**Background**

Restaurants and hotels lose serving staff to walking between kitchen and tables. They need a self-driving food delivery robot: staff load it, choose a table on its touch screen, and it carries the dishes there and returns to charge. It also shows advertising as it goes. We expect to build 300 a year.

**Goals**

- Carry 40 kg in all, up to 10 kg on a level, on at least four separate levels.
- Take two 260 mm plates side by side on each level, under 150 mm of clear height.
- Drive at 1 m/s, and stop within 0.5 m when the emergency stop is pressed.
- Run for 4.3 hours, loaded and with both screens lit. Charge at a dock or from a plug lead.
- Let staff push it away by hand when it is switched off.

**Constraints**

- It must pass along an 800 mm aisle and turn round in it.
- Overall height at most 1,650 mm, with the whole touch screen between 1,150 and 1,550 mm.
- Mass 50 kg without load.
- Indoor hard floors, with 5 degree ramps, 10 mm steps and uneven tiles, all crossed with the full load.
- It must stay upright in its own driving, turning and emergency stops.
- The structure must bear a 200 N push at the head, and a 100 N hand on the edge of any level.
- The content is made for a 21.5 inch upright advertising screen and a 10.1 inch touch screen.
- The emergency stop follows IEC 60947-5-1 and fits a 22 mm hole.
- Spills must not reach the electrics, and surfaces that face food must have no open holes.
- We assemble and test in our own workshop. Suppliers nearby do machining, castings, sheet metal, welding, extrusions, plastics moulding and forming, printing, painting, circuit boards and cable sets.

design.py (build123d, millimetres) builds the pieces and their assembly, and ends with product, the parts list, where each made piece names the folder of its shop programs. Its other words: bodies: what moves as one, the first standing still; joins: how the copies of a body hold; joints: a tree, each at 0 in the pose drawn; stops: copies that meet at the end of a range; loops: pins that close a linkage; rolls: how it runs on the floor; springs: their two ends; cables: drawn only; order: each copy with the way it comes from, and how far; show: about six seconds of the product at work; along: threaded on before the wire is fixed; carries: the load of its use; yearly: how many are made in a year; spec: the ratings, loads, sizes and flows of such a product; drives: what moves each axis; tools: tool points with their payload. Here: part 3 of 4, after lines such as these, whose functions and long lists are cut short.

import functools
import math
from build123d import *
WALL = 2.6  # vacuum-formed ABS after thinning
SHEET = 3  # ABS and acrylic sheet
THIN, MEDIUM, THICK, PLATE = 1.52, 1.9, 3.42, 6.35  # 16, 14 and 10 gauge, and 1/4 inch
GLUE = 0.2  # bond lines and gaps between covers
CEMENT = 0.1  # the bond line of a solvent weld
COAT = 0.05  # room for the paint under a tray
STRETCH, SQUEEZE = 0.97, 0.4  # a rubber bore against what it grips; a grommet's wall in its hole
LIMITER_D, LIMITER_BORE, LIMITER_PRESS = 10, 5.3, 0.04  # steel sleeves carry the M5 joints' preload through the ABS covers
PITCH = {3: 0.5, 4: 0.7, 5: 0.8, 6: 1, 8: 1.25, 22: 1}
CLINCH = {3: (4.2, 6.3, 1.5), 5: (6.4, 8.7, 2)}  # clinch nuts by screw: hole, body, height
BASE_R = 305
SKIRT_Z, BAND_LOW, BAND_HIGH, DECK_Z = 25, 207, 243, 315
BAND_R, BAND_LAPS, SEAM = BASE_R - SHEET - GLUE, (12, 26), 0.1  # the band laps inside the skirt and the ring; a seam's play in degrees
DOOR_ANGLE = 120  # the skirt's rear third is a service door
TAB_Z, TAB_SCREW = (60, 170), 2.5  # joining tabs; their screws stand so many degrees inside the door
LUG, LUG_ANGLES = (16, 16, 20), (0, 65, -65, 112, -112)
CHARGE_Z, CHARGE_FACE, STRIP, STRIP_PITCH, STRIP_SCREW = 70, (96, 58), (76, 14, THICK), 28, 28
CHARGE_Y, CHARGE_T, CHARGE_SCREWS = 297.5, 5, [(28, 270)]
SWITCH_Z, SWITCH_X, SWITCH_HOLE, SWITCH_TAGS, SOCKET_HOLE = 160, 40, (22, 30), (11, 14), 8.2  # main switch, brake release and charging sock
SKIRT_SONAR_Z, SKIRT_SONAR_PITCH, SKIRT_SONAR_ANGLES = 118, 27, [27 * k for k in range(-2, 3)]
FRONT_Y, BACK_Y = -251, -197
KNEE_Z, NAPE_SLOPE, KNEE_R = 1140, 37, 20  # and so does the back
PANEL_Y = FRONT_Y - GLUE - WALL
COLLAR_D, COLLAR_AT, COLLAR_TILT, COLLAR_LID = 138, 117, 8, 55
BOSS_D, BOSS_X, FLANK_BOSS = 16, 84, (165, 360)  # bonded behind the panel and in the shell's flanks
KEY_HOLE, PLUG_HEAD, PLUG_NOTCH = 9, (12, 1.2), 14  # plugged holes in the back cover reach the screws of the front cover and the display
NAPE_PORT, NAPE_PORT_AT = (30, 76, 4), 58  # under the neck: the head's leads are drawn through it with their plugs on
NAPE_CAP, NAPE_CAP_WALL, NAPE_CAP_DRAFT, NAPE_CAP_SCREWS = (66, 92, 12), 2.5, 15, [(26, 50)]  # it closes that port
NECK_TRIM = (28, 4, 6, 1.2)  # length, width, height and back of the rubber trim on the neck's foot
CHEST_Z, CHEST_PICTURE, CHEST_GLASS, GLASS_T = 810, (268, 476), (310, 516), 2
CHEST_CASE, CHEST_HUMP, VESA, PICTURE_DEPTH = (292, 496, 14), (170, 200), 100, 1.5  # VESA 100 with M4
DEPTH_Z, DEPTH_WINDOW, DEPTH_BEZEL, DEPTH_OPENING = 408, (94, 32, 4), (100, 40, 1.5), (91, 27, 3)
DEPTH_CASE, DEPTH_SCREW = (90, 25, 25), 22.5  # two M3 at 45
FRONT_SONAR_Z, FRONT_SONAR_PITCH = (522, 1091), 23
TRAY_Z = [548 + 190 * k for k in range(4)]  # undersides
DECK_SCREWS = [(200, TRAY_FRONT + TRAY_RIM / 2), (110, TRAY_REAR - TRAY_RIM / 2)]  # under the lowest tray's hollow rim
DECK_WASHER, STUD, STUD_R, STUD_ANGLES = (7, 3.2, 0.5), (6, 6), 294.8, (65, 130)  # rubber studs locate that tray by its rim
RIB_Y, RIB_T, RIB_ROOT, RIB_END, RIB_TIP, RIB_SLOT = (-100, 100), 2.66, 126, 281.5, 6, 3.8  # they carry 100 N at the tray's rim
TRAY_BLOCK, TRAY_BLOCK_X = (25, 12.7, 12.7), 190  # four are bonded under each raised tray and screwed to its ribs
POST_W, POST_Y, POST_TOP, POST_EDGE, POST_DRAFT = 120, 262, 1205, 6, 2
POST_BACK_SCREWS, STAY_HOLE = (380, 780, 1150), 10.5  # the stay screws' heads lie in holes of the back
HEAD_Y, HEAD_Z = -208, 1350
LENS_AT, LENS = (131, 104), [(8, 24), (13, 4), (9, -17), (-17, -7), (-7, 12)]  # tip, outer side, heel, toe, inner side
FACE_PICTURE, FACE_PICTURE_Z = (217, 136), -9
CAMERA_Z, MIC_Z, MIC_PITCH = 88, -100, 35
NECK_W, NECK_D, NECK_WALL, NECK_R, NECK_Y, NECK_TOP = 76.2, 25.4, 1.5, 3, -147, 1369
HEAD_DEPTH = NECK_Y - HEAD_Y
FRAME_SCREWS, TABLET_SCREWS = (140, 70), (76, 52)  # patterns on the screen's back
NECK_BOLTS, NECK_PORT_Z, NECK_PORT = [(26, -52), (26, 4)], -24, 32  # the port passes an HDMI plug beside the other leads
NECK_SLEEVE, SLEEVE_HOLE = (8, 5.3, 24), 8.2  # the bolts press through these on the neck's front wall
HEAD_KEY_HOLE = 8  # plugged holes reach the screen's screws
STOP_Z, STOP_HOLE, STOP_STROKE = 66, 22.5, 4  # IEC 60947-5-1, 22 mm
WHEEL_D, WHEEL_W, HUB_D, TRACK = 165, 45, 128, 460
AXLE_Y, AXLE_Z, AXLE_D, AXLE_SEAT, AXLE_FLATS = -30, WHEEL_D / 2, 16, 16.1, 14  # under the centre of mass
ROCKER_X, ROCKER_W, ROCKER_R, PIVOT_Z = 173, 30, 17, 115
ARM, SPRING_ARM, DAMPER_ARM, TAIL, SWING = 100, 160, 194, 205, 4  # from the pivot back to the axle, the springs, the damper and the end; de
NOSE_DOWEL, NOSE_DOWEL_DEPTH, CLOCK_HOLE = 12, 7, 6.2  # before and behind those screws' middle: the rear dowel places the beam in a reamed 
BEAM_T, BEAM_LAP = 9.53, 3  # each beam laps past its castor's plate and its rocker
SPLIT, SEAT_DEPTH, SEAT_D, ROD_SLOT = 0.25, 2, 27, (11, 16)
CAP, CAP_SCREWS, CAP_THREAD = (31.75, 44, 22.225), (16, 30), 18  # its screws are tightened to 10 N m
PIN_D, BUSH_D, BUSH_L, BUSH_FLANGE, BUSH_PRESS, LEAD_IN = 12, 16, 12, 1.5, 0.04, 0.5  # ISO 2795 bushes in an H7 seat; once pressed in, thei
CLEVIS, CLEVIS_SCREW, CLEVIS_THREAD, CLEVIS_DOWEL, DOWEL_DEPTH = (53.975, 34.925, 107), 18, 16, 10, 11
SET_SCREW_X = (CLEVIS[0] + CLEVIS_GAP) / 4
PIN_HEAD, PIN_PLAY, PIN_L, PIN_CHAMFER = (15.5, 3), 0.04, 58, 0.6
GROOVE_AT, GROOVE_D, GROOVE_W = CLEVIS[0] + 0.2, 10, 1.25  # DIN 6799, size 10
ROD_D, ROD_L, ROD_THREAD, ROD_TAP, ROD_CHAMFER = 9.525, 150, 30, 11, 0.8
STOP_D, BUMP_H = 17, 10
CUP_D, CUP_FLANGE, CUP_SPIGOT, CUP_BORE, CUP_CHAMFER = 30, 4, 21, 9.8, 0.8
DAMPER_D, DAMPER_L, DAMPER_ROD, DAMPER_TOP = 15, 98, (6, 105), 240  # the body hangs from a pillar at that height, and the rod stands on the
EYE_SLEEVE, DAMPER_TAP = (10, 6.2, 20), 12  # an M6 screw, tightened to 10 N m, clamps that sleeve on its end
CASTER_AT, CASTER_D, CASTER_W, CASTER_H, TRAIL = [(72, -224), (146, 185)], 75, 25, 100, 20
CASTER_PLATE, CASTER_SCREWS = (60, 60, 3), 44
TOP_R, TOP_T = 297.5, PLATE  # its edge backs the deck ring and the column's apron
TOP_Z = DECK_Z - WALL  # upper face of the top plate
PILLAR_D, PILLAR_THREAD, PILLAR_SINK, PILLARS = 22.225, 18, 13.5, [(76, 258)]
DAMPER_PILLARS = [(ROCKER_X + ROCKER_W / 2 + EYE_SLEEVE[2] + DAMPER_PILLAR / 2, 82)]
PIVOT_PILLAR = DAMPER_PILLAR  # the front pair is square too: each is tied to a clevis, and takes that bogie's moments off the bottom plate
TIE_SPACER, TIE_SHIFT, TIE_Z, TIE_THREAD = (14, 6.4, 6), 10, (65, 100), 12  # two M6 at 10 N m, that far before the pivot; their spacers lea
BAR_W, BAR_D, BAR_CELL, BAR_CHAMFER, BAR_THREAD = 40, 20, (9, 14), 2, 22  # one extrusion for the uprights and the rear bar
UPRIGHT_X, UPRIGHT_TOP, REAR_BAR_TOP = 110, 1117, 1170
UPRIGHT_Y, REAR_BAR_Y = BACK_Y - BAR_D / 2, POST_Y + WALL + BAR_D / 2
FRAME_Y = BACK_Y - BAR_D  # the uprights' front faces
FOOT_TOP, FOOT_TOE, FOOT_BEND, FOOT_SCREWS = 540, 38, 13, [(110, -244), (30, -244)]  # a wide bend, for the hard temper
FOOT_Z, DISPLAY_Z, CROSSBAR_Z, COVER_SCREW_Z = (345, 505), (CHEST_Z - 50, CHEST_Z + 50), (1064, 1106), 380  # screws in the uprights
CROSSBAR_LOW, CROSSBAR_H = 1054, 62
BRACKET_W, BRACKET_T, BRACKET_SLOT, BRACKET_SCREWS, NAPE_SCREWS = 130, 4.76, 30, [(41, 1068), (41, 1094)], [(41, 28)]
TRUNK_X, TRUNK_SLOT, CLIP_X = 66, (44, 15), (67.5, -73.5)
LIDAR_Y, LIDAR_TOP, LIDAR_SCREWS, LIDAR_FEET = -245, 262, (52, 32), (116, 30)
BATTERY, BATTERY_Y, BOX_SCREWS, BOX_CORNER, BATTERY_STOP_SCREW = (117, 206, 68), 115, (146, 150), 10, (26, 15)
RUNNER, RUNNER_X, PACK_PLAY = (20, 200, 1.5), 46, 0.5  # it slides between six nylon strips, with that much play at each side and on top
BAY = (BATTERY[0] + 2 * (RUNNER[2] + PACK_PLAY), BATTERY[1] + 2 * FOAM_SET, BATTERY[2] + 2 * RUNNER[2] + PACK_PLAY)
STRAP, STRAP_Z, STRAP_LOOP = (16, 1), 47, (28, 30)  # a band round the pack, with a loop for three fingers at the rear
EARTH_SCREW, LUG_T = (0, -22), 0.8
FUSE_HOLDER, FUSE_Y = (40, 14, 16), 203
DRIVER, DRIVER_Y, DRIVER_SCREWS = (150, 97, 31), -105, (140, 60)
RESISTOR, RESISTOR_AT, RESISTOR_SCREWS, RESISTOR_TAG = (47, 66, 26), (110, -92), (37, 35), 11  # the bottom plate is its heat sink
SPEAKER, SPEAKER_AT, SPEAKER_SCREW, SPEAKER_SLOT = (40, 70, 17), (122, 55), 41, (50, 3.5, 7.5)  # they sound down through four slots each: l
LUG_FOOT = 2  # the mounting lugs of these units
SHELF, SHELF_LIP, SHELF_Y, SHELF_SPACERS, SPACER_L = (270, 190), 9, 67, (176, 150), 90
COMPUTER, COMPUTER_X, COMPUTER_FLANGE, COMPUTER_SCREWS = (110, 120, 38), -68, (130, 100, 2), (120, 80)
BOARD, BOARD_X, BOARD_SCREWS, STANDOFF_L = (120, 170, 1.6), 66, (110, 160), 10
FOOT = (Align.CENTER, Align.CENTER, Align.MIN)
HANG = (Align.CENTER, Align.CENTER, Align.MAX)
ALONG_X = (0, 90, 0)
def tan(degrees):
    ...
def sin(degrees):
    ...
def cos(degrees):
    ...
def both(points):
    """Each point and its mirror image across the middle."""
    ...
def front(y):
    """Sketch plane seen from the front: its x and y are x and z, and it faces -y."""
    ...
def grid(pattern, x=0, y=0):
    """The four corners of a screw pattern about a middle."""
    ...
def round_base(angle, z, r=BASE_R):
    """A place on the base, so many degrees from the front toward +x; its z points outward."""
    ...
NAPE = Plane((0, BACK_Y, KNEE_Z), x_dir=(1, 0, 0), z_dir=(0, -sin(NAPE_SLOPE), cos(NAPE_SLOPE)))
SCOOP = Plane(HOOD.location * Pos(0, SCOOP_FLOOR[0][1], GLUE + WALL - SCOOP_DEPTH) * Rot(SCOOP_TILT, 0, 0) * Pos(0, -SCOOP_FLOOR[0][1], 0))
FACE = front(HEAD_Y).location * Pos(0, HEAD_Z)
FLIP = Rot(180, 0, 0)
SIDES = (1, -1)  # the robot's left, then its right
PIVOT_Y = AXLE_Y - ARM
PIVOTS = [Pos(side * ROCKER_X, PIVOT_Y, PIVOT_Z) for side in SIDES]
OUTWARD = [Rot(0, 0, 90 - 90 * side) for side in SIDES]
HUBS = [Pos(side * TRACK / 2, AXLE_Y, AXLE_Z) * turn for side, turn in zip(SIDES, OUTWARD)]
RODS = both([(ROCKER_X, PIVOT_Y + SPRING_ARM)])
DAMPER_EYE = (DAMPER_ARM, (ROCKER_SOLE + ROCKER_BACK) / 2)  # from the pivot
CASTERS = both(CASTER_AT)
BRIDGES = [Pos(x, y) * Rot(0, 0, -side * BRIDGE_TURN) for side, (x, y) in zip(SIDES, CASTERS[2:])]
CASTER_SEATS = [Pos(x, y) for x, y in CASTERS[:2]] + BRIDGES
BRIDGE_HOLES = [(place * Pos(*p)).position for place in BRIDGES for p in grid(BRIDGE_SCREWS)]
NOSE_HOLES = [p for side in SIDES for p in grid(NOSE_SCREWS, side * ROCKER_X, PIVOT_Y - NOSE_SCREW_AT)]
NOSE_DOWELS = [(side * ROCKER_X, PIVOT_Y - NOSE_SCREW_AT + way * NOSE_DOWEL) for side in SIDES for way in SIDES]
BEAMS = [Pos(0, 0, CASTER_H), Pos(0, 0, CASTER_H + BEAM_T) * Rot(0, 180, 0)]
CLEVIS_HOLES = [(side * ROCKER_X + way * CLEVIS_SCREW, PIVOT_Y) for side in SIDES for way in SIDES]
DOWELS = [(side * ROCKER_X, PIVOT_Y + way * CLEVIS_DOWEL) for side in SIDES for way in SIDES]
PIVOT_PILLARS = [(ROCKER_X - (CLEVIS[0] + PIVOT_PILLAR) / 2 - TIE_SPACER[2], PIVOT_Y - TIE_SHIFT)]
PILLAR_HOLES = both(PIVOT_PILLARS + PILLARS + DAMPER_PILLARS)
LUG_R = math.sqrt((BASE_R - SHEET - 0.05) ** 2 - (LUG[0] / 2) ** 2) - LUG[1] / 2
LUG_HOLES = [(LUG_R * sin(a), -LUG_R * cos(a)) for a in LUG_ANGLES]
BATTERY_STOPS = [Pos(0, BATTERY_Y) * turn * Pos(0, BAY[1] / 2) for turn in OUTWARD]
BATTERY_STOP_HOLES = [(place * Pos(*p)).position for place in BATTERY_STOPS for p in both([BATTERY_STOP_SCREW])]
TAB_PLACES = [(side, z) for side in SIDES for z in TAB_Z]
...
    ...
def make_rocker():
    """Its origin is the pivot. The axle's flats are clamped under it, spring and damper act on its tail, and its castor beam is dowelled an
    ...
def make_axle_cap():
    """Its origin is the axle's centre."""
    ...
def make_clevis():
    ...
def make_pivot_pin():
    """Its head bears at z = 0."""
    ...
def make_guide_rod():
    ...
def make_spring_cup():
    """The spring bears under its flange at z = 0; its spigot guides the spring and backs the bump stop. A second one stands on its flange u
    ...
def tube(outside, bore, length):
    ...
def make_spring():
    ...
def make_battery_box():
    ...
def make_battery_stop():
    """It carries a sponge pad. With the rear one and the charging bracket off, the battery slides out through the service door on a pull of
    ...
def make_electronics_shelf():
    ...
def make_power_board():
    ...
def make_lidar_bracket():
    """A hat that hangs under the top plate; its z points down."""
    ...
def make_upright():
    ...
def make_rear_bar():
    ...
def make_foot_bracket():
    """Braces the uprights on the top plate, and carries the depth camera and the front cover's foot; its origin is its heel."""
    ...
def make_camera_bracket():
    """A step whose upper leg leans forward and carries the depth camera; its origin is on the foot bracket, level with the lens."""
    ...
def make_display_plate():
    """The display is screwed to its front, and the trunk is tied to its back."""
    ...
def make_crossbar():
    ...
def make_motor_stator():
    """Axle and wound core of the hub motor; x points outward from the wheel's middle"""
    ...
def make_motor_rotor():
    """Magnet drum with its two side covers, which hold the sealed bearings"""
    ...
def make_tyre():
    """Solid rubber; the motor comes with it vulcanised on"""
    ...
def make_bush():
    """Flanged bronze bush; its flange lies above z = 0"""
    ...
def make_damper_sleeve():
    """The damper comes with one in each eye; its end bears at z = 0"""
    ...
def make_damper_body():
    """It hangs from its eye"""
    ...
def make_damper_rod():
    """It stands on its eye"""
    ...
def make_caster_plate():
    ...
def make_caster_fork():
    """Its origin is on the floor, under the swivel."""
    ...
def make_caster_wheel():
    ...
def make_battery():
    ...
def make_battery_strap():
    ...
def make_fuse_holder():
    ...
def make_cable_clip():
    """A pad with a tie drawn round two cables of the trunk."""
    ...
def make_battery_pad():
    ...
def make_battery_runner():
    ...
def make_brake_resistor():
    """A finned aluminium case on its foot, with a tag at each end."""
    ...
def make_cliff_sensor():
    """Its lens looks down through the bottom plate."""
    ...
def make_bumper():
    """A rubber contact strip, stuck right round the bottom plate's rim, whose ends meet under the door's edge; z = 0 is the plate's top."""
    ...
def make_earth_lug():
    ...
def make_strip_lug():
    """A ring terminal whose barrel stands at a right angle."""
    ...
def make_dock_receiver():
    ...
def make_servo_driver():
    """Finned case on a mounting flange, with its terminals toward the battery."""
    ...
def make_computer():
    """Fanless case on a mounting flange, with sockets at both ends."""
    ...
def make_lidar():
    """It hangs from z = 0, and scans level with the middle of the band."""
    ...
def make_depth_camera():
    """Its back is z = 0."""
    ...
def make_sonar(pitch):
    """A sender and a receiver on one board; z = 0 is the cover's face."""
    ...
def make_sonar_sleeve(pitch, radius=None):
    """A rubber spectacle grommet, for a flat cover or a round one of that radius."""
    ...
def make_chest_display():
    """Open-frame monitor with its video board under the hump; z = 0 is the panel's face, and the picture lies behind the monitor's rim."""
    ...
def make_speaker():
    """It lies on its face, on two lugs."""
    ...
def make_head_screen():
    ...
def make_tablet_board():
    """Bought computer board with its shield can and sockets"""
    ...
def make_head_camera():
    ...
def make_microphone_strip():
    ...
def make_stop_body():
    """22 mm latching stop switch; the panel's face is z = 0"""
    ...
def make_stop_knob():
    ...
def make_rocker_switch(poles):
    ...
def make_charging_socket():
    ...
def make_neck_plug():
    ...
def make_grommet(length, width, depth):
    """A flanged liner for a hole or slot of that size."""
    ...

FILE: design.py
def make_cover_plug(hole=KEY_HOLE, sheet=SHEET):
    """A blind rubber plug; its bead lies behind the cover."""
    with BuildPart() as plug:
        Cylinder(PLUG_HEAD[0] / 2, PLUG_HEAD[1], align=FOOT)
        fillet(plug.edges().group_by(Axis.Z)[-1], 1)
        Cylinder((hole + SQUEEZE) / 2, sheet + 0.2, align=HANG)
        with Locations((0, 0, -sheet - 0.2)):
            Cone(hole / 2 - 0.5, hole / 2 + 0.5, 2, align=HANG)
    return plug.part


def make_neck_trim():
    """Its origin is the lower front edge of the neck's wall."""
    length, width, height, back = NECK_TRIM
    with BuildPart() as trim:
        with Locations((0, NECK_WALL / 2, -back)):
            Box(length, width, height, align=FOOT)
        fillet(trim.edges().filter_by(Axis.X).group_by(Axis.Z)[0], 1.5)
        with Locations((0, NECK_WALL / 2, 0)):
            Box(length, NECK_WALL, height, align=FOOT, mode=Mode.SUBTRACT)
    return trim.part


def make_limiter(length):
    return tube(LIMITER_D + LIMITER_PRESS, LIMITER_BORE, length)


def make_deck_stud():
    with BuildPart() as stud:
        Cone(STUD[0] / 2 - 0.5, STUD[0] / 2, STUD[1], align=HANG)
    return stud.part


def make_lock_nut():
    """ISO 7040, M5."""
    with BuildPart() as nut:
        add(hexagon(8, 5, 4.7))
        Cylinder(3.6, 6.2, align=FOOT)
        Hole(5 / 2)
    return nut.part


def hexagon(flats, bore, height):
    with BuildPart() as part:
        with BuildSketch():
            RegularPolygon(flats / 2, 6, major_radius=False)
            Circle(bore / 2, mode=Mode.SUBTRACT)
        extrude(amount=height)
    return part.part


def make_clinch_nut(d):
    shank, body, height = CLINCH[d]
    with BuildPart() as nut:
        Cylinder(body / 2, height, align=FOOT)
        Cylinder(shank / 2, 0.9, align=HANG)
        Hole(d / 2)
    return nut.part


def make_pin_clip():
    with BuildPart() as clip:
        with BuildSketch():
            Circle(10)
            Circle(5, mode=Mode.SUBTRACT)
            with Locations((10, 0)):
                Rectangle(20, 8.4, mode=Mode.SUBTRACT)
        extrude(amount=1.2)
    return clip.part


def make_dowel():
    with BuildPart() as dowel:
        Cylinder(3, 12, align=FOOT)
        chamfer(dowel.edges().filter_by(GeomType.CIRCLE), 0.6)
    return dowel.part


@functools.cache
def make_screw(name):
    """A standard screw by its name; its origin is the face that bears, and its shank points to -z."""
    standard, size = name.split()
    d, length = map(float, size.lstrip("M").split("x"))
    across, high = {"ISO4762": ({6: 10, 8: 13}.get(d), d), "ISO7380": ({3: 5.7, 4: 7.6, 5: 9.5, 6: 10.5}.get(d), 0.55 * d),
                    "ISO10642": (2.24 * d, 0), "TAPPING": (1.9 * d, 0.75 * d), "ISO4026": (d, 0)}[standard]
    with BuildPart() as screw:
        Cylinder(d / 2, length, align=HANG)
        if standard == "ISO10642":
            Cone(d / 2, across / 2, (across - d) / 2, align=HANG)
        elif high:
            Cylinder(across / 2, high, align=FOOT)
            fillet(screw.edges().group_by(Axis.Z)[-1], 0.1 * d if standard == "ISO4762" else 0.45 * d)
        with BuildSketch(Plane.XY.offset(high)):
            RegularPolygon(0.3 * d, 6, major_radius=False)
        extrude(amount=-0.35 * d, mode=Mode.SUBTRACT)
    return screw.part


# ---------------------------------------------------------------- Where things go
def from_above(points, z):
    return [Pos(p[0], p[1], z) for p in map(tuple, points)]


def from_below(points, z):
    return [place * FLIP for place in from_above(points, z)]


def from_front(points, y):
    return [front(y).location * Pos(x, z) for x, z in points]


def from_behind(points, y):
    return [place * Rot(0, 180, 0) for place in from_front(points, y)]


def in_head(points, depth):
    """Places at that depth behind the face, looking to the rear."""
    return from_behind([(x, HEAD_Z + z) for x, z in points], HEAD_Y + depth)


UNDER = SKIRT_Z - THICK
BRACE_Y, CROSSBAR_Y = FRAME_Y - THICK, FRAME_Y - PLATE  # the front faces of the foot bracket and display plate, and of the crossbar
SKIRT_SONARS = [round_base(a, SKIRT_SONAR_Z) for a in SKIRT_SONAR_ANGLES]
FRONT_SONARS = from_front([(0, z) for z in FRONT_SONAR_Z], PANEL_Y)
CLEVISES = [Pos(side * ROCKER_X, PIVOT_Y, SKIRT_Z) * turn for side, turn in zip(SIDES, OUTWARD)]
PINS = [clevis * Pos(-CLEVIS[0] / 2, 0, PIVOT_Z - SKIRT_Z) * Rot(*ALONG_X) for clevis in CLEVISES]
TIES = [clevis * Pos(-CLEVIS[0] / 2, -side * TIE_SHIFT, z - SKIRT_Z) * Rot(*ALONG_X) * FLIP for side, clevis in zip(SIDES, CLEVISES) for z in TIE_Z]
DAMPER_X, DAMPER_Y, TAIL_Y, TAIL_Z = ROCKER_X + (ROCKER_W + EYE_SLEEVE[2]) / 2, DAMPER_PILLARS[0][1], PIVOT_Y + DAMPER_EYE[0], PIVOT_Z + DAMPER_EYE[1]
DAMPER_LEAN = Rot(-math.degrees(math.atan2(DAMPER_Y - TAIL_Y, DAMPER_TOP - TAIL_Z)), 0, 0)
DAMPER_HEADS, DAMPER_FEET = ([Pos(side * DAMPER_X, y, z) for side in SIDES] for y, z in ((DAMPER_Y, DAMPER_TOP), (TAIL_Y, TAIL_Z)))
DAMPER_PINS = [eye * turn * Rot(0, 90 * way, 0) * Pos(0, 0, -EYE_SLEEVE[2] / 2) for way, eyes in ((1, DAMPER_FEET), (-1, DAMPER_HEADS)) for eye, turn in zip(eyes, OUTWARD)]
CUPS = from_above(RODS, SEAT_Z + SPRING_FITTED) + from_below(RODS, SKIRT_Z + CUP_FLANGE)
SWITCH, RELEASE, SOCKET = from_behind([(x, SWITCH_Z) for x in (SWITCH_X, 0, -SWITCH_X)], WELL_Y)
DEPTH_CAMERA = Pos(0, BRACE_Y, DEPTH_Z) * LENS_PLACE * Pos(0, 0, -DEPTH_CASE[2])
NECK_FOOT = Pos(0, NECK_Y, KNEE_Z + (NECK_Y - BACK_Y) * tan(NAPE_SLOPE) + BRACKET_T / cos(NAPE_SLOPE))
BLOCKS = [Pos(x, y + way * (RIB_T + TRAY_BLOCK[1]) / 2, z + COAT - CEMENT) * turn  # on the outer face of each rib
          for z in TRAY_Z for y, way, turn in zip(RIB_Y, (-1, 1), OUTWARD) for x, _ in RIB_TAPS]
STRIPS = [(0, CHARGE_Z + way * STRIP_PITCH / 2) for way in SIDES]
TERMINALS = [place * turn for place, turn in zip(from_front(STRIPS, CHARGE_Y), OUTWARD)]
SUPPORT_HOLES = [p for z in TRAY_HOLE_Z for p in both([(UPRIGHT_X, z)])]
STOP = in_head([(0, STOP_Z)], HEAD_DEPTH)[0]
BOARD_Z = SHELF_Z + STANDOFF_L
PACK = Pos(0, BATTERY_Y, SKIRT_Z + RUNNER[2])
PADS = [place * front(0).location * Pos(0, LEAD_Z) for place in BATTERY_STOPS]
RUNNERS = (from_above(both([(RUNNER_X, BATTERY_Y)]), SKIRT_Z) + from_below(both([(RUNNER_X, BATTERY_Y)]), SKIRT_Z + BAY[2])
           + [Pos(side * BAY[0] / 2, BATTERY_Y, LEAD_Z) * Rot(0, -90 * side, 0) for side in SIDES])

SCREWS = {  # name: (standard and size, places); machine screws without a lock nut get a thread-locking patch
    "Caster screw": ("ISO7380 M5x12", [place * p for place in CASTER_SEATS for p in from_below(grid((CASTER_SCREWS, CASTER_SCREWS)), CASTER_H - CASTER_PLATE[2])]),
    "Bridge screw": ("ISO7380 M5x14", from_below(BRIDGE_HOLES, UNDER)),
    "Cap screw": ("ISO4762 M6x35", [p for side in SIDES for p in from_below(grid(CAP_SCREWS, side * ROCKER_X, AXLE_Y), AXLE_Z - SPLIT - CAP[2])]),
    "Nose screw": ("ISO4762 M6x25", from_above(NOSE_HOLES, CASTER_H + BEAM_T)),
    "Pin set screw": ("ISO4026 M5x10", [place * Pos(SET_SCREW_X, 0, PIVOT_Z - SKIRT_Z + (PIN_D - PIN_PLAY) / 2 + 10) for place in CLEVISES]),
    "Clevis screw": ("ISO7380 M6x16", from_below(CLEVIS_HOLES, UNDER)),
    "Damper screw": ("ISO4762 M6x30", [pin * Pos(0, 0, EYE_SLEEVE[2]) for pin in DAMPER_PINS]),
    "Rod screw": ("ISO7380 M5x12", from_below(RODS, UNDER)),
    "Pillar foot screw": ("ISO7380 M6x16", from_below(PILLAR_HOLES, UNDER)),
    "Pillar top screw": ("ISO10642 M6x20", from_above(PILLAR_HOLES, TOP_Z - 0.03)),
    "Tie screw": ("ISO4762 M6x35", [tie * Pos(0, 0, TIE_SPACER[2] + PIVOT_PILLAR) for tie in TIES]),
    "Driver screw": ("ISO7380 M3x6", from_above(grid(DRIVER_SCREWS, 0, DRIVER_Y), SKIRT_Z + 3)),
    "Earth screw": ("ISO7380 M3x5", from_above([EARTH_SCREW], SKIRT_Z + LUG_T)),
    "Resistor screw": ("ISO7380 M3x6", from_above(grid(RESISTOR_SCREWS, *RESISTOR_AT), SKIRT_Z + LUG_FOOT)),
    "Cliff screw": ("ISO7380 M3x6", from_above(CLIFF_HOLES, SKIRT_Z + LUG_FOOT)),
    "Battery screw": ("ISO7380 M3x5", from_above(grid(BOX_SCREWS, 0, BATTERY_Y) + BATTERY_STOP_HOLES, SKIRT_Z + THIN)),
    "Spacer screw": ("ISO7380 M4x10", from_below(grid(SHELF_SPACERS, 0, SHELF_Y), UNDER)),
    "Shelf screw": ("ISO7380 M4x10", from_above(grid(SHELF_SPACERS, 0, SHELF_Y), SHELF_Z + THIN)),
    "Computer screw": ("ISO7380 M3x6", from_above(grid(COMPUTER_SCREWS, COMPUTER_X, SHELF_Y), SHELF_Z + THIN + COMPUTER_FLANGE[2])),
    "Board screw": ("ISO7380 M3x6", from_above(grid(BOARD_SCREWS, BOARD_X, SHELF_Y), BOARD_Z + BOARD[2])),
    "Strip screw": ("ISO7380 M3x8", from_front(grid((2 * STRIP_SCREW, STRIP_PITCH), 0, CHARGE_Z), CHARGE_Y - CHARGE_T)),
    "Terminal screw": ("ISO7380 M3x4", from_front(STRIPS, CHARGE_Y - LUG_T)),
    "Charging screw": ("ISO7380 M3x8", from_above(both(CHARGE_SCREWS), SKIRT_Z + CHARGE_T)),
    "Skirt screw": ("TAPPING 4.2x16", from_below(LUG_HOLES, UNDER)),
    "Door screw": ("TAPPING 3.5x13", [round_base(side * (DOOR_ANGLE + TAB_SCREW), z) for side, z in TAB_PLACES]),
    "Bar bolt": ("ISO4762 M8x25", from_below(both([(UPRIGHT_X, UPRIGHT_Y)]) + [(0, REAR_BAR_Y)], TOP_Z - TOP_T)),
    "Lidar screw": ("ISO7380 M3x8", from_above(grid(LIDAR_SCREWS, 0, LIDAR_Y), LIDAR_TOP + MEDIUM)),
    "Lidar bracket screw": ("ISO7380 M4x8", from_below(grid(LIDAR_FEET, 0, LIDAR_Y), TOP_Z - TOP_T - MEDIUM)),
    "Foot screw": ("ISO7380 M5x10", from_above(both(FOOT_SCREWS), TOP_Z + THICK)),
    "Frame screw": ("ISO7380 M5x16", from_front(both([(UPRIGHT_X, z) for z in (*FOOT_Z, *DISPLAY_Z)]), BRACE_Y)
                    + from_front(both([(UPRIGHT_X, z) for z in CROSSBAR_Z]), CROSSBAR_Y)),
    "Camera screw": ("ISO7380 M3x6", [DEPTH_CAMERA * place for place in from_below(both([(DEPTH_SCREW, 0)]), -MEDIUM)]),
    "Camera bracket screw": ("ISO7380 M3x6", from_front(DEPTH_BRACKET_HOLES, BRACE_Y - MEDIUM)),
    "Speaker screw": ("ISO7380 M3x6", from_above(SPEAKER_HOLES, SKIRT_Z + LUG_FOOT)),
    "Panel screw": ("TAPPING 4.2x16", from_behind(both([*BOSS_PLACES, FLANK_BOSS]), FRAME_Y)),
    "Display screw": ("ISO7380 M4x10", from_behind(grid((VESA, VESA), 0, CHEST_Z), FRAME_Y)),
    "Neck bracket screw": ("ISO7380 M5x10", from_behind(both(BRACKET_SCREWS), FRAME_Y + BRACKET_T)),
    "Cover screw": ("ISO7380 M5x12", from_behind(both([(UPRIGHT_X, COVER_SCREW_Z)]), BACK_Y + SHEET)),
    "Nape screw": ("ISO7380 M4x8", [NAPE.location * p for p in from_below(both(NAPE_SCREWS), -SHEET)]),
    "Nape cap screw": ("ISO7380 M4x10", [NAPE.location * p for p in from_below(both(NAPE_CAP_SCREWS), -SHEET - NAPE_CAP_WALL)]),
    "Tray screw": ("ISO7380 M4x16", [block * from_front([(0, -TRAY_BLOCK[2] / 2)], -TRAY_BLOCK[1] / 2)[0] for block in BLOCKS]),
    "Support screw": ("ISO7380 M5x16", from_behind(SUPPORT_HOLES, BACK_Y + SHEET + MEDIUM)),
    "Stay screw": ("ISO7380 M5x30", from_behind(STAYS, REAR_BAR_Y + BAR_D / 2)),
    "Deck screw": ("ISO7380 M3x10", from_above(both(DECK_SCREWS), DECK_Z + DECK_WASHER[2])),
    "Post screw": ("ISO7380 M5x12", from_behind([(0, z) for z in POST_BACK_SCREWS], REAR_BAR_Y + BAR_D / 2 + SHEET)),
    "Tablet screw": ("ISO7380 M3x6", in_head(grid(TABLET_SCREWS, 0, FACE_PICTURE_Z), SCREEN_BACK + 1.6)),
    "Screen screw": ("ISO7380 M3x6", in_head(grid(FRAME_SCREWS, 0, FACE_PICTURE_Z), SCREEN_BACK + THIN)),
    "Neck bolt": ("ISO7380 M5x35", in_head(both(NECK_BOLTS), HEAD_DEPTH + NECK_WALL + NECK_SLEEVE[2])),
}


def put(piece, places):
    return [place * piece for place in places]


def screws(name):
    size, places = SCREWS[name]
    return put(make_screw(size), places)


if __name__ == "__main__":
    assembly = Compound(children=[
        Pos(0, 0, SKIRT_Z) * make_bottom_plate(),  # Bottom plate
        *put(make_caster_bridge(), [place * Pos(0, 0, SKIRT_Z) for place in BRIDGES]),  # Caster bridge
        *put(make_lock_nut(), from_above(BRIDGE_HOLES, SKIRT_Z + THICK)),  # Bridge nut
        *put(make_clinch_nut(5), [place * p for place in BRIDGES for p in from_above(grid((CASTER_SCREWS, CASTER_SCREWS)), CASTER_H + THICK)]),  # Caster nut
        *put(make_caster_plate(), [place * Pos(0, 0, CASTER_H) for place in CASTER_SEATS]),  # Caster plate
        *put(make_caster_fork(), from_above(CASTERS, 0)),  # Caster fork
        *put(make_caster_wheel(), [Pos(x, y + TRAIL, CASTER_D / 2) for x, y in CASTERS]),  # Caster wheel
        *put(make_clevis(), CLEVISES),  # Clevis
        *put(make_dowel(), from_above(DOWELS, UNDER) + from_above(NOSE_DOWELS, CASTER_H - NOSE_DOWEL_DEPTH)),  # Dowel
        *put(make_rocker(), PIVOTS),  # Rocker
        *put(make_caster_beam(), BEAMS),  # Caster beam
        *put(make_bush(), [pivot * Rot(0, 90 * way, 0) * Pos(0, 0, ROCKER_W / 2) for pivot in PIVOTS for way in SIDES]),  # Bush
        *put(make_pivot_pin(), PINS),  # Pivot pin
        *put(make_pin_clip(), [pin * Pos(0, 0, GROOVE_AT + 0.02) for pin in PINS]),  # Pin clip
        *put(make_axle_cap(), from_above(both([(ROCKER_X, AXLE_Y)]), AXLE_Z)),  # Axle cap
        *put(make_motor_stator(), HUBS),  # Motor stator
        *put(make_motor_rotor(), HUBS),  # Motor rotor
        *put(make_tyre(), HUBS),  # Tyre
        *put(make_guide_rod(), from_above(RODS, SKIRT_Z)),  # Guide rod
        *put(tube(STOP_D, STRETCH * ROD_D, BUMP_H), from_above(RODS, LOW_SEAT_Z - STOP_GAP - BUMP_H)),  # Droop stop
        *put(tube(STOP_D, STRETCH * ROD_D, BUMP_H), from_above(RODS, SEAT_Z + STOP_GAP)),  # Bump stop
        *put(make_spring(), from_above(RODS, SEAT_Z)),  # Spring
        *put(make_spring_cup(), CUPS),  # Spring cup
        *put(hexagon(13, 8, 9.2), from_above(RODS, SEAT_Z + SPRING_FITTED + CUP_FLANGE)),  # Preload nut
        *put(make_pillar(), from_above(both(PILLARS), SKIRT_Z)),  # Pillar
        *put(make_damper_pillar(), from_above(both(DAMPER_PILLARS), SKIRT_Z)),  # Damper pillar
        *put(make_pivot_pillar(), from_above(both(PIVOT_PILLARS), SKIRT_Z)),  # Pivot pillar
        *put(tube(*TIE_SPACER), TIES),  # Tie spacer
        *put(make_damper_body(), [eye * DAMPER_LEAN for eye in DAMPER_HEADS]),  # Damper body
        *put(make_damper_rod(), [eye * DAMPER_LEAN for eye in DAMPER_FEET]),  # Damper rod
        *put(make_damper_sleeve(), DAMPER_PINS),  # Damper sleeve
        Pos(0, 0, SKIRT_Z) * make_bumper(),  # Bumper
        *put(make_cliff_sensor(), [place * Pos(0, 0, SKIRT_Z) for place in CLIFFS]),  # Cliff sensor
        *put(make_speaker(), from_above(both([SPEAKER_AT]), SKIRT_Z)),  # Speaker
        Pos(*RESISTOR_AT, SKIRT_Z) * make_brake_resistor(),  # Brake resistor
        Pos(0, DRIVER_Y, SKIRT_Z) * make_servo_driver(),  # Servo driver
        Pos(*EARTH_SCREW, SKIRT_Z) * make_earth_lug(),  # Earth lug
        PACK * make_battery(),  # Battery
        PACK * Pos(0, 0, STRAP_Z) * make_battery_strap(),  # Battery strap
        *put(make_battery_pad(), PADS),  # Battery pad
        *put(make_battery_runner(), RUNNERS),  # Battery runner
        Pos(0, BATTERY_Y, SKIRT_Z) * make_battery_box(),  # Battery box
        Pos(0, FUSE_Y, FUSE_Z) * make_fuse_holder(),  # Battery fuse
        *put(make_battery_stop(), [place * Pos(0, 0, SKIRT_Z) for place in BATTERY_STOPS]),  # Battery stop
        *put(hexagon(8, 4, SPACER_L), from_above(grid(SHELF_SPACERS, 0, SHELF_Y), SKIRT_Z)),  # Shelf spacer
        Pos(0, SHELF_Y, SHELF_Z) * make_electronics_shelf(),  # Electronics shelf
        *put(tube(4.2, 3, STANDOFF_L), from_above(grid(BOARD_SCREWS, BOARD_X, SHELF_Y), SHELF_Z)),  # Standoff
        *put(make_clinch_nut(3), from_below(grid(COMPUTER_SCREWS, COMPUTER_X, SHELF_Y), SHELF_Z)),  # Shelf nut
        Pos(BOARD_X, SHELF_Y, BOARD_Z) * make_power_board(),  # Power board
        Pos(COMPUTER_X, SHELF_Y, SHELF_Z + THIN) * make_computer(),  # Navigation computer
        Pos(0, CHARGE_Y, SKIRT_Z) * make_charging_bracket(),  # Charging bracket
        *put(make_charging_strip(), from_behind(STRIPS, CHARGE_Y)),  # Charging strip
        *put(make_strip_lug(), TERMINALS),  # Strip lug
        from_behind([(0, CHARGE_Z)], CHARGE_Y)[0] * make_dock_receiver(),  # Dock receiver
        Pos(0, 0, SKIRT_Z) * make_skirt(),  # Skirt
        *put(make_skirt_lug(), [Rot(0, 0, a) * Pos(0, -LUG_R, SKIRT_Z) for a in LUG_ANGLES]),  # Skirt lug
        *put(make_door_tab(), [Rot(0, 0, side * (DOOR_ANGLE + TAB_SCREW)) * Pos(0, 0, z) * Rot(0, 90 - 90 * side, 0) for side, z in TAB_PLACES]),  # Door tab
        *put(make_sonar_sleeve(SKIRT_SONAR_PITCH, BASE_R), SKIRT_SONARS),  # Skirt sleeve
        *put(make_sonar(SKIRT_SONAR_PITCH), SKIRT_SONARS),  # Skirt sonar

        Pos(0, 0, BAND_LOW - BAND_LAPS[0]) * make_lidar_band(),  # Lidar band
        Pos(0, 0, SKIRT_Z) * make_door(),  # Service door
        Pos(0, 0, SWITCH_Z) * make_switch_well(),  # Switch well
        SWITCH * make_rocker_switch(1),  # Main switch
        RELEASE * make_rocker_switch(2),  # Release switch
        SOCKET * make_charging_socket(),  # Charging socket
        SOCKET * Pos(0, 0, -SHEET) * FLIP * hexagon(13, 8, 4),  # Socket nut
        Pos(0, 0, TOP_Z) * make_top_plate(),  # Top plate
        *put(make_grommet(*TRUNK_SLOT, TOP_T + 1), from_above(both([(TRUNK_X, UPRIGHT_Y)]), TOP_Z)),  # Trunk grommet
        Pos(0, LIDAR_Y, TOP_Z - TOP_T) * FLIP * make_lidar_bracket(),  # Lidar bracket
        Pos(0, LIDAR_Y, LIDAR_TOP) * make_lidar(),  # Lidar
        *put(make_upright(), from_above(both([(UPRIGHT_X, UPRIGHT_Y)]), TOP_Z)),  # Upright
        Pos(0, REAR_BAR_Y, TOP_Z) * make_rear_bar(),  # Rear bar
        Pos(0, FRAME_Y, TOP_Z) * make_foot_bracket(),  # Foot bracket
        from_front([(0, CHEST_Z)], FRAME_Y)[0] * make_display_plate(),  # Display plate
        *put(make_cable_clip(), from_behind([(x, z) for x in CLIP_X for z in DISPLAY_Z], FRAME_Y)),  # Cable clip
        from_front([(0, CROSSBAR_LOW)], FRAME_Y)[0] * make_crossbar(),  # Crossbar
        Pos(0, BRACE_Y, DEPTH_Z) * make_camera_bracket(),  # Camera bracket
        DEPTH_CAMERA * make_depth_camera(),  # Depth camera
        Pos(0, 0, BAND_HIGH) * make_deck_ring(),  # Deck ring
        *put(tube(*DECK_WASHER), from_above(both(DECK_SCREWS), DECK_Z)),  # Deck washer
        *put(make_deck_stud(), from_below(both([(STUD_R * sin(a), -STUD_R * cos(a)) for a in STUD_ANGLES]), DECK_Z)),  # Deck stud
        Pos(0, REAR_BAR_Y, DECK_Z) * make_post_seal(),  # Post seal
        Pos(0, BACK_Y + SHEET / 2, DECK_Z) * make_cover_seal(),  # Cover seal
        make_column_shell(),  # Column shell
        make_front_panel(),  # Front panel
        make_camera_bezel(),  # Camera bezel
        *put(make_panel_boss(), from_front(both(BOSS_PLACES[:1]), BRACE_Y)),  # Panel boss
        *put(make_short_boss(), from_front(both(BOSS_PLACES[1:]), CROSSBAR_Y)),  # Short boss
        *put(make_flank_boss(), [place * turn for place, turn in zip(from_front(both([FLANK_BOSS]), BRACE_Y), OUTWARD)]),  # Flank boss
        *put(make_sonar_sleeve(FRONT_SONAR_PITCH), FRONT_SONARS),  # Front sleeve
        *put(make_sonar(FRONT_SONAR_PITCH), FRONT_SONARS),  # Front sonar
        SCOOP.location * Pos(0, COLLAR_AT, GLUE) * make_neck_collar(),  # Neck collar
        from_front([(0, CHEST_Z)], PANEL_Y)[0] * make_chest_display(),  # Chest display
        from_front([(0, CHEST_Z)], PANEL_Y + GLASS_T)[0] * make_chest_bezel(),  # Chest bezel
        from_front([(0, CHEST_Z)], PANEL_Y)[0] * make_chest_glass(),  # Chest glass
        make_neck_bracket(),  # Neck bracket
        Pos(0, NECK_Y + NECK_D / 2, NECK_TOP) * make_neck(),  # Neck
        Pos(0, NECK_Y + NECK_D / 2, NECK_TOP) * make_neck_plug(),  # Neck plug
        NECK_FOOT * make_neck_trim(),  # Neck trim
        *put(tube(*NECK_SLEEVE), in_head(both(NECK_BOLTS), HEAD_DEPTH + NECK_WALL)),  # Neck sleeve
        make_back_cover(),  # Back cover
        *put(make_cover_plug(), from_behind(KEY_HOLES, BACK_Y + SHEET)),  # Cover plug
        NAPE.location * Pos(0, NAPE_PORT_AT, -SHEET) * make_nape_cap(),  # Nape cap
        *put(make_limiter(SHEET), from_behind(SUPPORT_HOLES, BACK_Y)),  # Cover limiter
        *put(make_limiter(WALL), from_behind(STAYS, POST_Y) + in_head(both(NECK_BOLTS), HEAD_DEPTH - WALL)),  # Shell limiter
        from_front([(0, DECK_Z)], REAR_BAR_Y + BAR_D / 2 - GLUE)[0] * make_post_cover(),  # Post cover
        from_front([(0, DECK_Z)], REAR_BAR_Y + BAR_D / 2)[0] * make_post_back(),  # Post back
        *put(make_tray_support(), [Pos(0, 0, z) for z in TRAY_Z]),  # Tray support
        *put(make_tray_rib(), [front(y).location * Pos(0, z) for z in TRAY_Z for y in RIB_Y]),  # Tray rib
        *put(make_clinch_nut(5), from_front(STAYS, POST_Y - MEDIUM)),  # Stay nut
        *put(make_tray(), [Pos(0, 0, z + COAT) for z in (DECK_Z, *TRAY_Z[:-1])]),  # Tray
        Pos(0, 0, TRAY_Z[-1] + COAT) * make_top_tray(),  # Top tray
        *put(make_tray_block(), BLOCKS),  # Tray block
        FACE * make_face_plate(),  # Face
        FACE * make_face_seal(),  # Face seal
        *put(make_ear_lens(), [FACE * Pos(0, 0, SHEET / 2) * Rot(0, turn, 0) * Pos(*LENS_AT) for turn in (0, 180)]),  # Ear lens
        *put(make_ear_board(), in_head(both([LENS_AT]), 0)),  # Ear board
        FACE * Pos(0, FACE_PICTURE_Z) * make_head_screen(),  # Head screen
        FACE * Pos(0, CAMERA_Z) * make_head_camera(),  # Head camera
        FACE * Pos(0, MIC_Z) * make_microphone_strip(),  # Microphone strip
        in_head([(0, FACE_PICTURE_Z)], SCREEN_BACK)[0] * make_tablet_board(),  # Tablet board
        in_head([(0, FACE_PICTURE_Z)], SCREEN_BACK)[0] * make_head_frame(),  # Head frame
        *put(make_clinch_nut(5), [place * FLIP for place in in_head(both(NECK_BOLTS), HEAD_DEPTH - WALL - THIN)]),  # Clinch nut
        in_head([(0, NECK_PORT_Z)], HEAD_DEPTH - WALL - THIN)[0] * FLIP * make_grommet(NECK_PORT, NECK_PORT, WALL + 2 * THIN),  # Neck grommet
        FACE * make_head_shell(),  # Head shell
        *put(make_cover_plug(HEAD_KEY_HOLE, WALL), in_head(grid(FRAME_SCREWS, 0, FACE_PICTURE_Z), HEAD_DEPTH)),  # Head plug
        STOP * make_stop_body(),  # Stop switch
        STOP * make_stop_knob(),  # Stop knob
        STOP * Pos(0, 0, -WALL) * FLIP * hexagon(26, 22, 4),  # Stop nut
        *screws("Caster screw"),  # Caster screw
        *screws("Bridge screw"),  # Bridge screw
        *screws("Cap screw"),  # Cap screw
        *screws("Nose screw"),  # Nose screw
        *screws("Pin set screw"),  # Pin set screw
        *screws("Clevis screw"),  # Clevis screw
        *screws("Damper screw"),  # Damper screw
        *screws("Rod screw"),  # Rod screw
        *screws("Pillar foot screw"),  # Pillar foot screw
        *screws("Pillar top screw"),  # Pillar top screw
        *screws("Tie screw"),  # Tie screw
        *screws("Driver screw"),  # Driver screw
        *screws("Earth screw"),  # Earth screw
        *screws("Resistor screw"),  # Resistor screw
        *screws("Cliff screw"),  # Cliff screw
        *screws("Battery screw"),  # Battery screw
        *screws("Spacer screw"),  # Spacer screw
        *screws("Shelf screw"),  # Shelf screw
        *screws("Computer screw"),  # Computer screw
        *screws("Board screw"),  # Board screw
        *screws("Strip screw"),  # Strip screw
        *screws("Terminal screw"),  # Terminal screw
        *screws("Charging screw"),  # Charging screw
        *screws("Skirt screw"),  # Skirt screw
        *screws("Door screw"),  # Door screw
        *screws("Bar bolt"),  # Bar bolt
        *screws("Lidar screw"),  # Lidar screw
        *screws("Lidar bracket screw"),  # Lidar bracket screw
        *screws("Foot screw"),  # Foot screw
        *screws("Frame screw"),  # Frame screw
        *screws("Camera screw"),  # Camera screw
        *screws("Camera bracket screw"),  # Camera bracket screw
        *screws("Speaker screw"),  # Speaker screw
        *screws("Panel screw"),  # Panel screw
        *screws("Display screw"),  # Display screw
        *screws("Neck bracket screw"),  # Neck bracket screw
        *screws("Cover screw"),  # Cover screw
        *screws("Nape screw"),  # Nape screw
        *screws("Nape cap screw"),  # Nape cap screw
        *screws("Tray screw"),  # Tray screw
        *screws("Support screw"),  # Support screw
        *screws("Stay screw"),  # Stay screw
        *screws("Deck screw"),  # Deck screw
        *screws("Post screw"),  # Post screw
        *screws("Tablet screw"),  # Tablet screw
        *screws("Screen screw"),  # Screen screw
        *screws("Neck bolt"),  # Neck bolt
    ])


# ---------------------------------------------------------------- The product
def made(name, material, finish, **more):
    return {name: {"folder": name.lower().replace(" ", "_"), "material": material, "finish": finish, **more}}


def bought(name, what, finish, material, grams, **more):
    return {name: {"bought": what, "finish": finish, "material": material, "grams": grams, **more}}


def tapped(d, points, start, end):
    """Tapped holes along z in a bought unit."""
    return [{"male": False, "d": d, "pitch": PITCH[d], "from": [x, y, start], "to": [x, y, end]} for x, y in points]


def copies(name, numbers):
    return [f"{name}-{k}" for k in numbers]


def batch(name, k, size):
    """The k-th set of so many copies."""
    return copies(name, range(size * (k - 1) + 1, size * k + 1))


def step(what, way=None, travel=40):
    return {"put": [what] if isinstance(what, str) else what, **({"from": list(way), "travel": travel} if way else {})}


def drive_in(name, k=1, size=None, travel=40):
    """Steps that drive a set of screws, each along its own axis."""
    places = SCREWS[name][1]
    size, ways = size or len(places), {}
    for copy, place in zip(batch(name, k, size), places[size * (k - 1):]):
        ways.setdefault(outward(place), []).append(copy)
    return [step(names, way, travel) for way, names in ways.items()]


def outward(place, sign=1):
    return tuple(round(sign * v, 4) + 0 for v in Plane(place).z_dir)


def group(name, *steps):
    return {"group": name, "steps": list(steps)}


UP, DOWN, AHEAD, BEHIND = (0, 0, 1), (0, 0, -1), (0, -1, 0), (0, 1, 0)
HANDS = {1: "left", 2: "right"}
BOGIES = [f"{hand} bogie" for hand in HANDS.values()]
TRAYS, SUPPORTS = ["Tray-2", "Tray-3", "Tray-4", "Top tray-1"], batch("Tray support", 1, 4)
CORNERS = {1: "front left", 2: "front right", 3: "rear left", 4: "rear right"}
STEEL, STRONG_STEEL, ALLOY, SHEET_ALLOY, GALVANISED = "mild steel S235", "structural steel S355", "aluminium 6061-T6", "aluminium 5052-H32", "galvanised steel DX51D"
WHITE, BLACK = "#f4f4f2 paint", "#101012 paint"
MOTOR = "6.5 inch brushless hub servo motor 24 V 150 W, 6 N m, with Hall sensors, 4096 count encoder, sealed ball bearings and solid tyre"
CASTER = "75 mm swivel castor, ball race, polyurethane wheel, 700 N"
DAMPER = "hydraulic damper 15 x 40 stroke with eyes that turn on steel sleeves, 0.8 N s/mm extending, 2.5 N s/mm closing"
STOP_SWITCH = "22 mm latching emergency stop switch with 40 mm mushroom, 2 NC, 30 V 2 A"

pieces = (
    made("Bottom plate", STRONG_STEEL, "black paint") | made("Top plate", ALLOY, "aluminium") | made("Pillar", ALLOY, "aluminium") | made("Damper pillar", ALLOY, "aluminium")
    | made("Caster bridge", STEEL, "zinc steel") | made("Caster beam", ALLOY, "aluminium") | made("Clevis", ALLOY, "aluminium") | made("Rocker", ALLOY, "aluminium")
    | made("Axle cap", ALLOY, "aluminium") | made("Pivot pin", "stainless steel 303", "stainless steel") | made("Guide rod", "stainless steel 303", "stainless steel")
    | made("Pivot pillar", ALLOY, "aluminium") | made("Spring", "spring steel", "blackened steel") | made("Spring cup", "acetal (POM)", "black plastic")
    | made("Battery box", GALVANISED, "zinc steel") | made("Battery stop", GALVANISED, "zinc steel") | made("Electronics shelf", GALVANISED, "zinc steel")
    | made("Power board", "FR4", "green plastic") | made("Ear board", "FR4", "white plastic")
    | made("Charging bracket", "ABS", "black plastic") | made("Charging strip", "brass C260", "nickel")
    | made("Skirt", "ABS", WHITE) | made("Service door", "ABS", WHITE) | made("Skirt lug", "ABS", "white plastic") | made("Door tab", "ABS", "white plastic")
    | made("Lidar band", "acrylic", "#08080a plastic") | made("Lidar bracket", STEEL, "black paint") | made("Deck ring", "ABS", WHITE)
    | made("Upright", "aluminium 6063-T6", "aluminium") | made("Rear bar", "aluminium 6063-T6", "aluminium")
    | made("Foot bracket", ALLOY, "aluminium") | made("Display plate", SHEET_ALLOY, "aluminium") | made("Crossbar", STEEL, "zinc steel")
    | made("Column shell", "ABS", WHITE) | made("Front panel", "ABS", BLACK) | made("Panel boss", "ABS", "white plastic") | made("Short boss", "ABS", "white plastic")
    | made("Flank boss", "ABS", "white plastic") | made("Neck collar", "PA12", BLACK) | made("Switch well", "PA12", "white plastic")
    | made("Back cover", "ABS", "#101012 plastic") | made("Neck bracket", STRONG_STEEL, WHITE) | made("Neck", STEEL, WHITE)
    | made("Post cover", "ABS", WHITE) | made("Post back", "ABS", WHITE) | made("Tray support", STRONG_STEEL, "black paint") | made("Tray rib", STRONG_STEEL, "black paint")
    | made("Tray", "ABS", "#101012 plastic") | made("Top tray", "ABS", "#101012 plastic")
    | made("Tray block", "ABS", "black plastic") | made("Nape cap", "PA12", "black plastic")
    | made("Camera bracket", GALVANISED, "zinc steel") | made("Camera bezel", "PA12", "#1c1c20 plastic")
    | made("Face", "acrylic", "#08080a plastic") | made("Ear lens", "acrylic", "#19dcf0 plastic") | made("Head frame", SHEET_ALLOY, "aluminium") | made("Head shell", "ABS", WHITE)
    | bought("Motor stator", MOTOR, "steel", "steel", 1500) | bought("Motor rotor", MOTOR, "aluminium", "aluminium", 1000)
    | bought("Tyre", MOTOR, "black rubber", "rubber", 380)
    | bought("Caster plate", CASTER, "zinc steel", "steel", 150)
    | bought("Caster fork", CASTER, "zinc steel", "steel", 130) | bought("Caster wheel", CASTER, "dark grey rubber", "polyurethane", 130)
    | bought("Damper body", DAMPER, "black paint", "steel", 70) | bought("Damper rod", DAMPER, "chrome", "steel", 35)
    | bought("Damper sleeve", DAMPER, "zinc steel", "steel", 8)
    | bought("Bush", "flanged sintered bronze bush 12 x 16 x 12", "bronze", "bronze", 11)
    | bought("Droop stop", "rubber buffer ring 17 x 9.2 x 10", "black rubber", "rubber", 2) | bought("Bump stop", "rubber buffer ring 17 x 9.2 x 10", "black rubber", "rubber", 2)
    | bought("Battery", "lithium polymer battery pack 7S 25.9 V 15 Ah in a hard case, with protection board, thermistor and charge gauge on RS485", "#1f62c8 plastic", "plastic", 2800)
    | bought("Battery strap", "endless polyester webbing strap 16 x 1, with an adhesive back", "#e8741c plastic", "polyester webbing", 10)
    | bought("Servo driver", "dual hub servo driver 24 V, 2 x 15 A, 30 A peak, CAN, with a quick-stop input", "black paint", "aluminium", 430)
    | bought("Navigation computer", "fanless navigation computer 12 V 10 W with inertial sensor, CAN, RS485, USB, Ethernet and switch inputs", "dark grey paint", "aluminium", 480)
    | bought("Lidar", "single-line lidar 905 nm, 25 m, USB 5 V 2 W", "black plastic", "plastic", 190, threads=tapped(3, grid(LIDAR_SCREWS), 0, -8))
    | bought("Depth camera", "stereo depth camera, field 87 x 58 degrees, USB 5 V 2 W", "#18181c plastic", "plastic", 60, inside="chrome",
             threads=tapped(3, both([(DEPTH_SCREW, 0)]), 0, 6))
    | bought("Skirt sonar", "ultrasonic range sensor, 40 kHz, 27 mm centres, RS485 5 V 0.1 W", "aluminium", "aluminium", 12, inside="black plastic")
    | bought("Front sonar", "ultrasonic range sensor, 40 kHz, 23 mm centres, RS485 5 V 0.1 W", "aluminium", "aluminium", 12, inside="black plastic")
    | bought("Skirt sleeve", "twin rubber grommet 16 x 20, 27 mm centres", "black rubber", "rubber", 3)
    | bought("Front sleeve", "twin rubber grommet 16 x 20, 23 mm centres", "black rubber", "rubber", 3)
    | bought("Chest display", "21.5 inch open-frame LCD monitor 12 V 18 W with video board and audio amplifier", "#aebfd6 plastic", "plastic", 2800,
             threads=tapped(4, grid((VESA, VESA)), PANEL_Y - BRACE_Y, PANEL_Y - BRACE_Y + 9))
    | bought("Chest glass", "toughened cover glass 310 x 516 x 2", "clear", "glass", 800)
    | bought("Chest bezel", "die-cut closed-cell foam tape 1.2 thick, 310 x 516", "#08080a rubber", "PE foam", 4)
    | bought("Face seal", "die-cut self-adhesive closed-cell foam seal 3 thick", "black rubber", "EPDM foam", 2)
    | bought("Post seal", "die-cut self-adhesive closed-cell foam seal 120 x 25 x 3", "black rubber", "EPDM foam", 1)
    | bought("Cover seal", "self-adhesive closed-cell foam strip 3 x 3", "black rubber", "EPDM foam", 1)
    | bought("Cover limiter", "knurled compression limiter 10 x 5.3 x 3", "zinc steel", "steel", 1.3)
    | bought("Shell limiter", "knurled compression limiter 10 x 5.3 x 2.6", "zinc steel", "steel", 1.1)
    | bought("Dock receiver", "infrared receiver for the dock's beacon, 38 kHz, 5 V 0.01 W", "#2a0c10 plastic", "plastic", 2)
    | bought("Strip lug", "right-angle ring terminal M3 for 1.5 mm2", "nickel", "copper", 1)
    | bought("Speaker", "boxed waterproof loudspeaker 8 ohm 10 W with two lugs", "black plastic", "plastic", 55)
    | bought("Cliff sensor", "time-of-flight cliff sensor, 10 to 300 mm, RS485 5 V 0.1 W", "black plastic", "plastic", 5)
    | bought("Bumper", "self-adhesive pressure-sensitive safety edge 9 x 8, with its 8.2 kohm end resistor", "black rubber", "EPDM rubber", 90)
    | bought("Brake resistor", "aluminium-housed wirewound resistor 1.5 ohm 100 W", "#c8a040 paint", "aluminium", 115)
    | bought("Release switch", "snap-in double-pole rocker switch 22 x 30, 30 V 20 A", "#e0b818 plastic", "plastic", 20)
    | bought("Cover plug", "blind rubber plug 9 for 3 mm sheet", "black rubber", "silicone rubber", 0.5)
    | bought("Head plug", "blind rubber plug 8 for 2.6 mm sheet", "white rubber", "silicone rubber", 0.5)
    | bought("Neck trim", "self-adhesive rubber edge trim for 1.5 mm sheet, 28 long", "black rubber", "EPDM rubber", 0.6)
    | bought("Battery runner", "self-adhesive nylon wear strip 200 x 20 x 1.5", "white plastic", "PA6", 7)
    | bought("Head screen", "10.1 inch LCD touch screen 5 V 3 W", "#1473e6 plastic", "glass", 380,
             threads=tapped(3, grid(FRAME_SCREWS) + grid(TABLET_SCREWS), -SCREEN_BACK, 6 - SCREEN_BACK))
    | bought("Tablet board", "Android computer module 4 GB with Wi-Fi, 12 V 5 W", "#1c5a32 plastic", "plastic", 60)
    | bought("Head camera", "camera module, USB 5 V 0.5 W", "#26262c plastic", "plastic", 8) | bought("Microphone strip", "four-microphone array, USB 5 V 0.3 W", "#3a3a40 plastic", "plastic", 6)
    | bought("Stop switch", STOP_SWITCH, "yellow plastic", "plastic", 30, threads=[{"male": True, "d": 22, "pitch": PITCH[22], "from": [0, 0, 0], "to": [0, 0, -14]}])
    | bought("Stop knob", STOP_SWITCH, "#d01818 plastic", "plastic", 14) | bought("Stop nut", "panel nut M22 x 1", "zinc steel", "steel", 6, threads=tapped(22, [(0, 0)], 0, 4))
    | bought("Main switch", "snap-in rocker switch 22 x 30, 30 V 30 A", "black plastic", "plastic", 18)
    | bought("Shelf spacer", "hexagon spacer M4 x 90, tapped at both ends", "brass", "brass", 32, threads=tapped(4, [(0, 0)], 0, 14) + tapped(4, [(0, 0)], SPACER_L, SPACER_L - 14))
    | bought("Tie spacer", "plain spacer 14 x 6.4 x 6", "zinc steel", "steel", 6)
    | bought("Neck plug", "ribbed tube plug 76 x 25", "white plastic", "LDPE", 12)
    | bought("Neck sleeve", "plain spacer 8 x 5.3 x 24", "zinc steel", "steel", 5) | bought("Earth lug", "ring terminal M3 for 2.5 mm2", "nickel", "copper", 1)
    | bought("Battery fuse", "in-line blade fuse holder on a self-adhesive base, with fuse 32 V 30 A", "black plastic", "plastic", 15)
    | bought("Cable clip", "self-adhesive tie mount 20 x 20 with its cable tie", "white plastic", "PA6", 2)
    | bought("Battery pad", "self-adhesive soft sponge pad 60 x 30 x 3", "black rubber", "EPDM foam", 1)
    | bought("Trunk grommet", "oblong rubber grommet 44 x 15", "black rubber", "rubber", 3) | bought("Neck grommet", "rubber grommet 32", "black rubber", "rubber", 2)
    | {name: {"bought": size} for name, size in (("Dowel", "ISO2338 6x12"), ("Pin clip", "DIN6799 10"), ("Preload nut", "ISO7040 M8"), ("Standoff", "STANDOFF M3x10"),
                                                 ("Clinch nut", "CLINCH M5"), ("Caster nut", "CLINCH M5"), ("Stay nut", "CLINCH M5"), ("Shelf nut", "CLINCH M3"),
                                                 ("Deck washer", "NYLON M3"), ("Deck stud", "FOOT 6x6"),
                                                 ("Bridge nut", "ISO7040 M5"), ("Charging socket", "JACK 5.5x2.1"), ("Socket nut", "ISO4035 M8x1"))}
    | {name: {"bought": size, **({"finish": "blackened steel"} if name in ("Support screw", "Cover screw", "Nape screw", "Nape cap screw", "Tray screw") else {})}
       for name, (size, _) in SCREWS.items()}
)

bodies, joints, stops, springs, loops = {"frame": []}, [], [], [], []
for (k, hand), bogie, side, (x, y), top, foot in zip(HANDS.items(), BOGIES, SIDES, RODS, DAMPER_HEADS, DAMPER_FEET):
    bodies[bogie] = [*[f"{kind}-{k}" for kind in ("Rocker", "Caster beam", "Axle cap", "Motor stator", "Caster plate", "Damper sleeve", "Damper screw")],
                     *batch("Bush", k, 2), *batch("Dowel", k + 2, 2), *[name for kind in ("Cap screw", "Nose screw", "Caster screw") for name in batch(kind, k, 4)]]
    bodies |= {f"{hand} wheel": [f"Motor rotor-{k}", f"Tyre-{k}"], f"{hand} damper": [f"Damper body-{k}"], f"{hand} damper rod": [f"Damper rod-{k}"]}
    joints += [{"name": bogie, "type": "hinge", "on": "frame", "moves": bogie, "at": [side * ROCKER_X, PIVOT_Y, PIVOT_Z], "axis": [1, 0, 0], "range": [-SWING, SWING]},
               {"name": f"{hand} wheel", "type": "hinge", "on": bogie, "moves": f"{hand} wheel", "at": [side * TRACK / 2, AXLE_Y, AXLE_Z], "axis": [1, 0, 0]},
               {"name": f"{hand} damper", "type": "hinge", "on": "frame", "moves": f"{hand} damper", "at": list(top.position), "axis": [1, 0, 0]},
               {"name": f"{hand} damper rod", "type": "slide", "on": f"{hand} damper", "moves": f"{hand} damper rod", "at": list(foot.position),
                "axis": list(Plane(DAMPER_LEAN).z_dir), "range": [-20, 20]}]
    loops.append({"between": [f"{hand} damper rod", bogie], "at": list(foot.position), "axis": [1, 0, 0]})
    stops += [{"joint": bogie, "at": way * SWING, "between": [f"Rocker-{k}", f"{stop} stop-{k}"]} for way, stop in ((-1, "Droop"), (1, "Bump"))]
    springs.append({"copy": f"Spring-{k}", "from": ["frame", [x, y, SEAT_Z + SPRING_FITTED]], "to": [bogie, [x, y, SEAT_Z]]})
for (k, corner), (x, y), carrier in zip(CORNERS.items(), CASTERS, (*BOGIES, "frame", "frame")):
    bodies |= {f"{corner} fork": [f"Caster fork-{k}"], f"{corner} caster": [f"Caster wheel-{k}"]}
    joints += [{"name": f"{corner} swivel", "type": "hinge", "on": carrier, "moves": f"{corner} fork", "at": [x, y, CASTER_H], "axis": [0, 0, 1]},
               {"name": f"{corner} caster", "type": "hinge", "on": f"{corner} fork", "moves": f"{corner} caster", "at": [x, y + TRAIL, CASTER_D / 2], "axis": [1, 0, 0]}]
bodies["stop knob"] = ["Stop knob-1"]
joints.append({"name": "stop", "type": "slide", "on": "frame", "moves": "stop knob", "at": list(STOP.position), "axis": list(AHEAD), "range": [0, STOP_STROKE],
               "holds_by": ["Stop knob-1", "Stop switch-1"]})


def joined(name, count, others, how):
    """Joins for all copies of a piece, shared evenly among the others."""
    return [[f"{name}-{k + 1}", others[k * len(others) // count], how] for k in range(count)]


joins = (
    joined("Bush", 4, copies("Rocker", HANDS), "press") + joined("Dowel", 8, copies("Clevis", HANDS) + copies("Rocker", HANDS), "press")
    + joined("Droop stop", 2, copies("Guide rod", HANDS), "press") + joined("Bump stop", 2, copies("Guide rod", HANDS), "press")
    # Clinch parts are pressed in until the sheet flows into their undercut
    + joined("Standoff", 4, ["Electronics shelf-1"], "press") + joined("Shelf nut", 4, ["Electronics shelf-1"], "press") + joined("Clinch nut", 4, ["Head frame-1"], "press")
    + joined("Caster nut", 8, copies("Caster bridge", HANDS), "press") + joined("Stay nut", 8, SUPPORTS, "press")
    + joined("Cover limiter", 8, ["Back cover-1"], "press") + joined("Shell limiter", 12, ["Post cover-1", "Post cover-1", "Head shell-1"], "press")
    + [[tray, under, "rests"] for k, tray in enumerate(TRAYS, 1) for under in (f"Tray support-{k}", *batch("Tray rib", k, 2))] + [["Tray-1", "Deck ring-1", "rests"]]
    + joined("Deck stud", 4, ["Deck ring-1"], "glue") + [[name, "Deck ring-1", "glue"] for name in ("Post seal-1", "Cover seal-1", "Lidar band-1")]
    + joined("Tray rib", 8, SUPPORTS, "weld")  # MIG fillets on both sides, in each slot
    + joined("Tray block", len(BLOCKS), TRAYS, "glue")  # solvent-welded, with the tray on its support as the jig
    + joined("Head plug", 4, ["Head shell-1"], "press")
    + joined("Cover plug", len(KEY_HOLES), ["Back cover-1"], "press") + joined("Battery runner", 6, ["Bottom plate-1", "Battery box-1", "Battery box-1"], "glue")
    + joined("Cable clip", 4, ["Display plate-1"], "glue") + joined("Battery fuse", 1, ["Battery box-1"], "glue")
    + joined("Skirt lug", 5, ["Skirt-1"], "glue") + joined("Door tab", 4, ["Skirt-1"], "glue") + joined("Switch well", 1, ["Service door-1"], "glue")
    + joined("Skirt sleeve", 5, ["Skirt-1"], "press") + joined("Skirt sonar", 5, batch("Skirt sleeve", 1, 5), "press")
    + joined("Front sleeve", 2, ["Front panel-1"], "press") + joined("Front sonar", 2, batch("Front sleeve", 1, 2), "press")
    + joined("Trunk grommet", 2, ["Top plate-1"], "press") + joined("Battery strap", 1, ["Battery-1"], "glue") + joined("Dock receiver", 1, ["Charging bracket-1"], "glue")
    # Panel, shell and bosses are solvent-welded in one jig, which takes the chest window on a plug and each boss on a pin
    + joined("Panel boss", 2, ["Front panel-1"], "glue") + joined("Short boss", 2, ["Front panel-1"], "glue") + joined("Flank boss", 2, ["Column shell-1"], "glue")
    + joined("Battery pad", 2, batch("Battery stop", 1, 2), "glue") + joined("Ear lens", 2, ["Face-1"], "glue") + joined("Ear board", 2, batch("Ear lens", 1, 2), "glue")
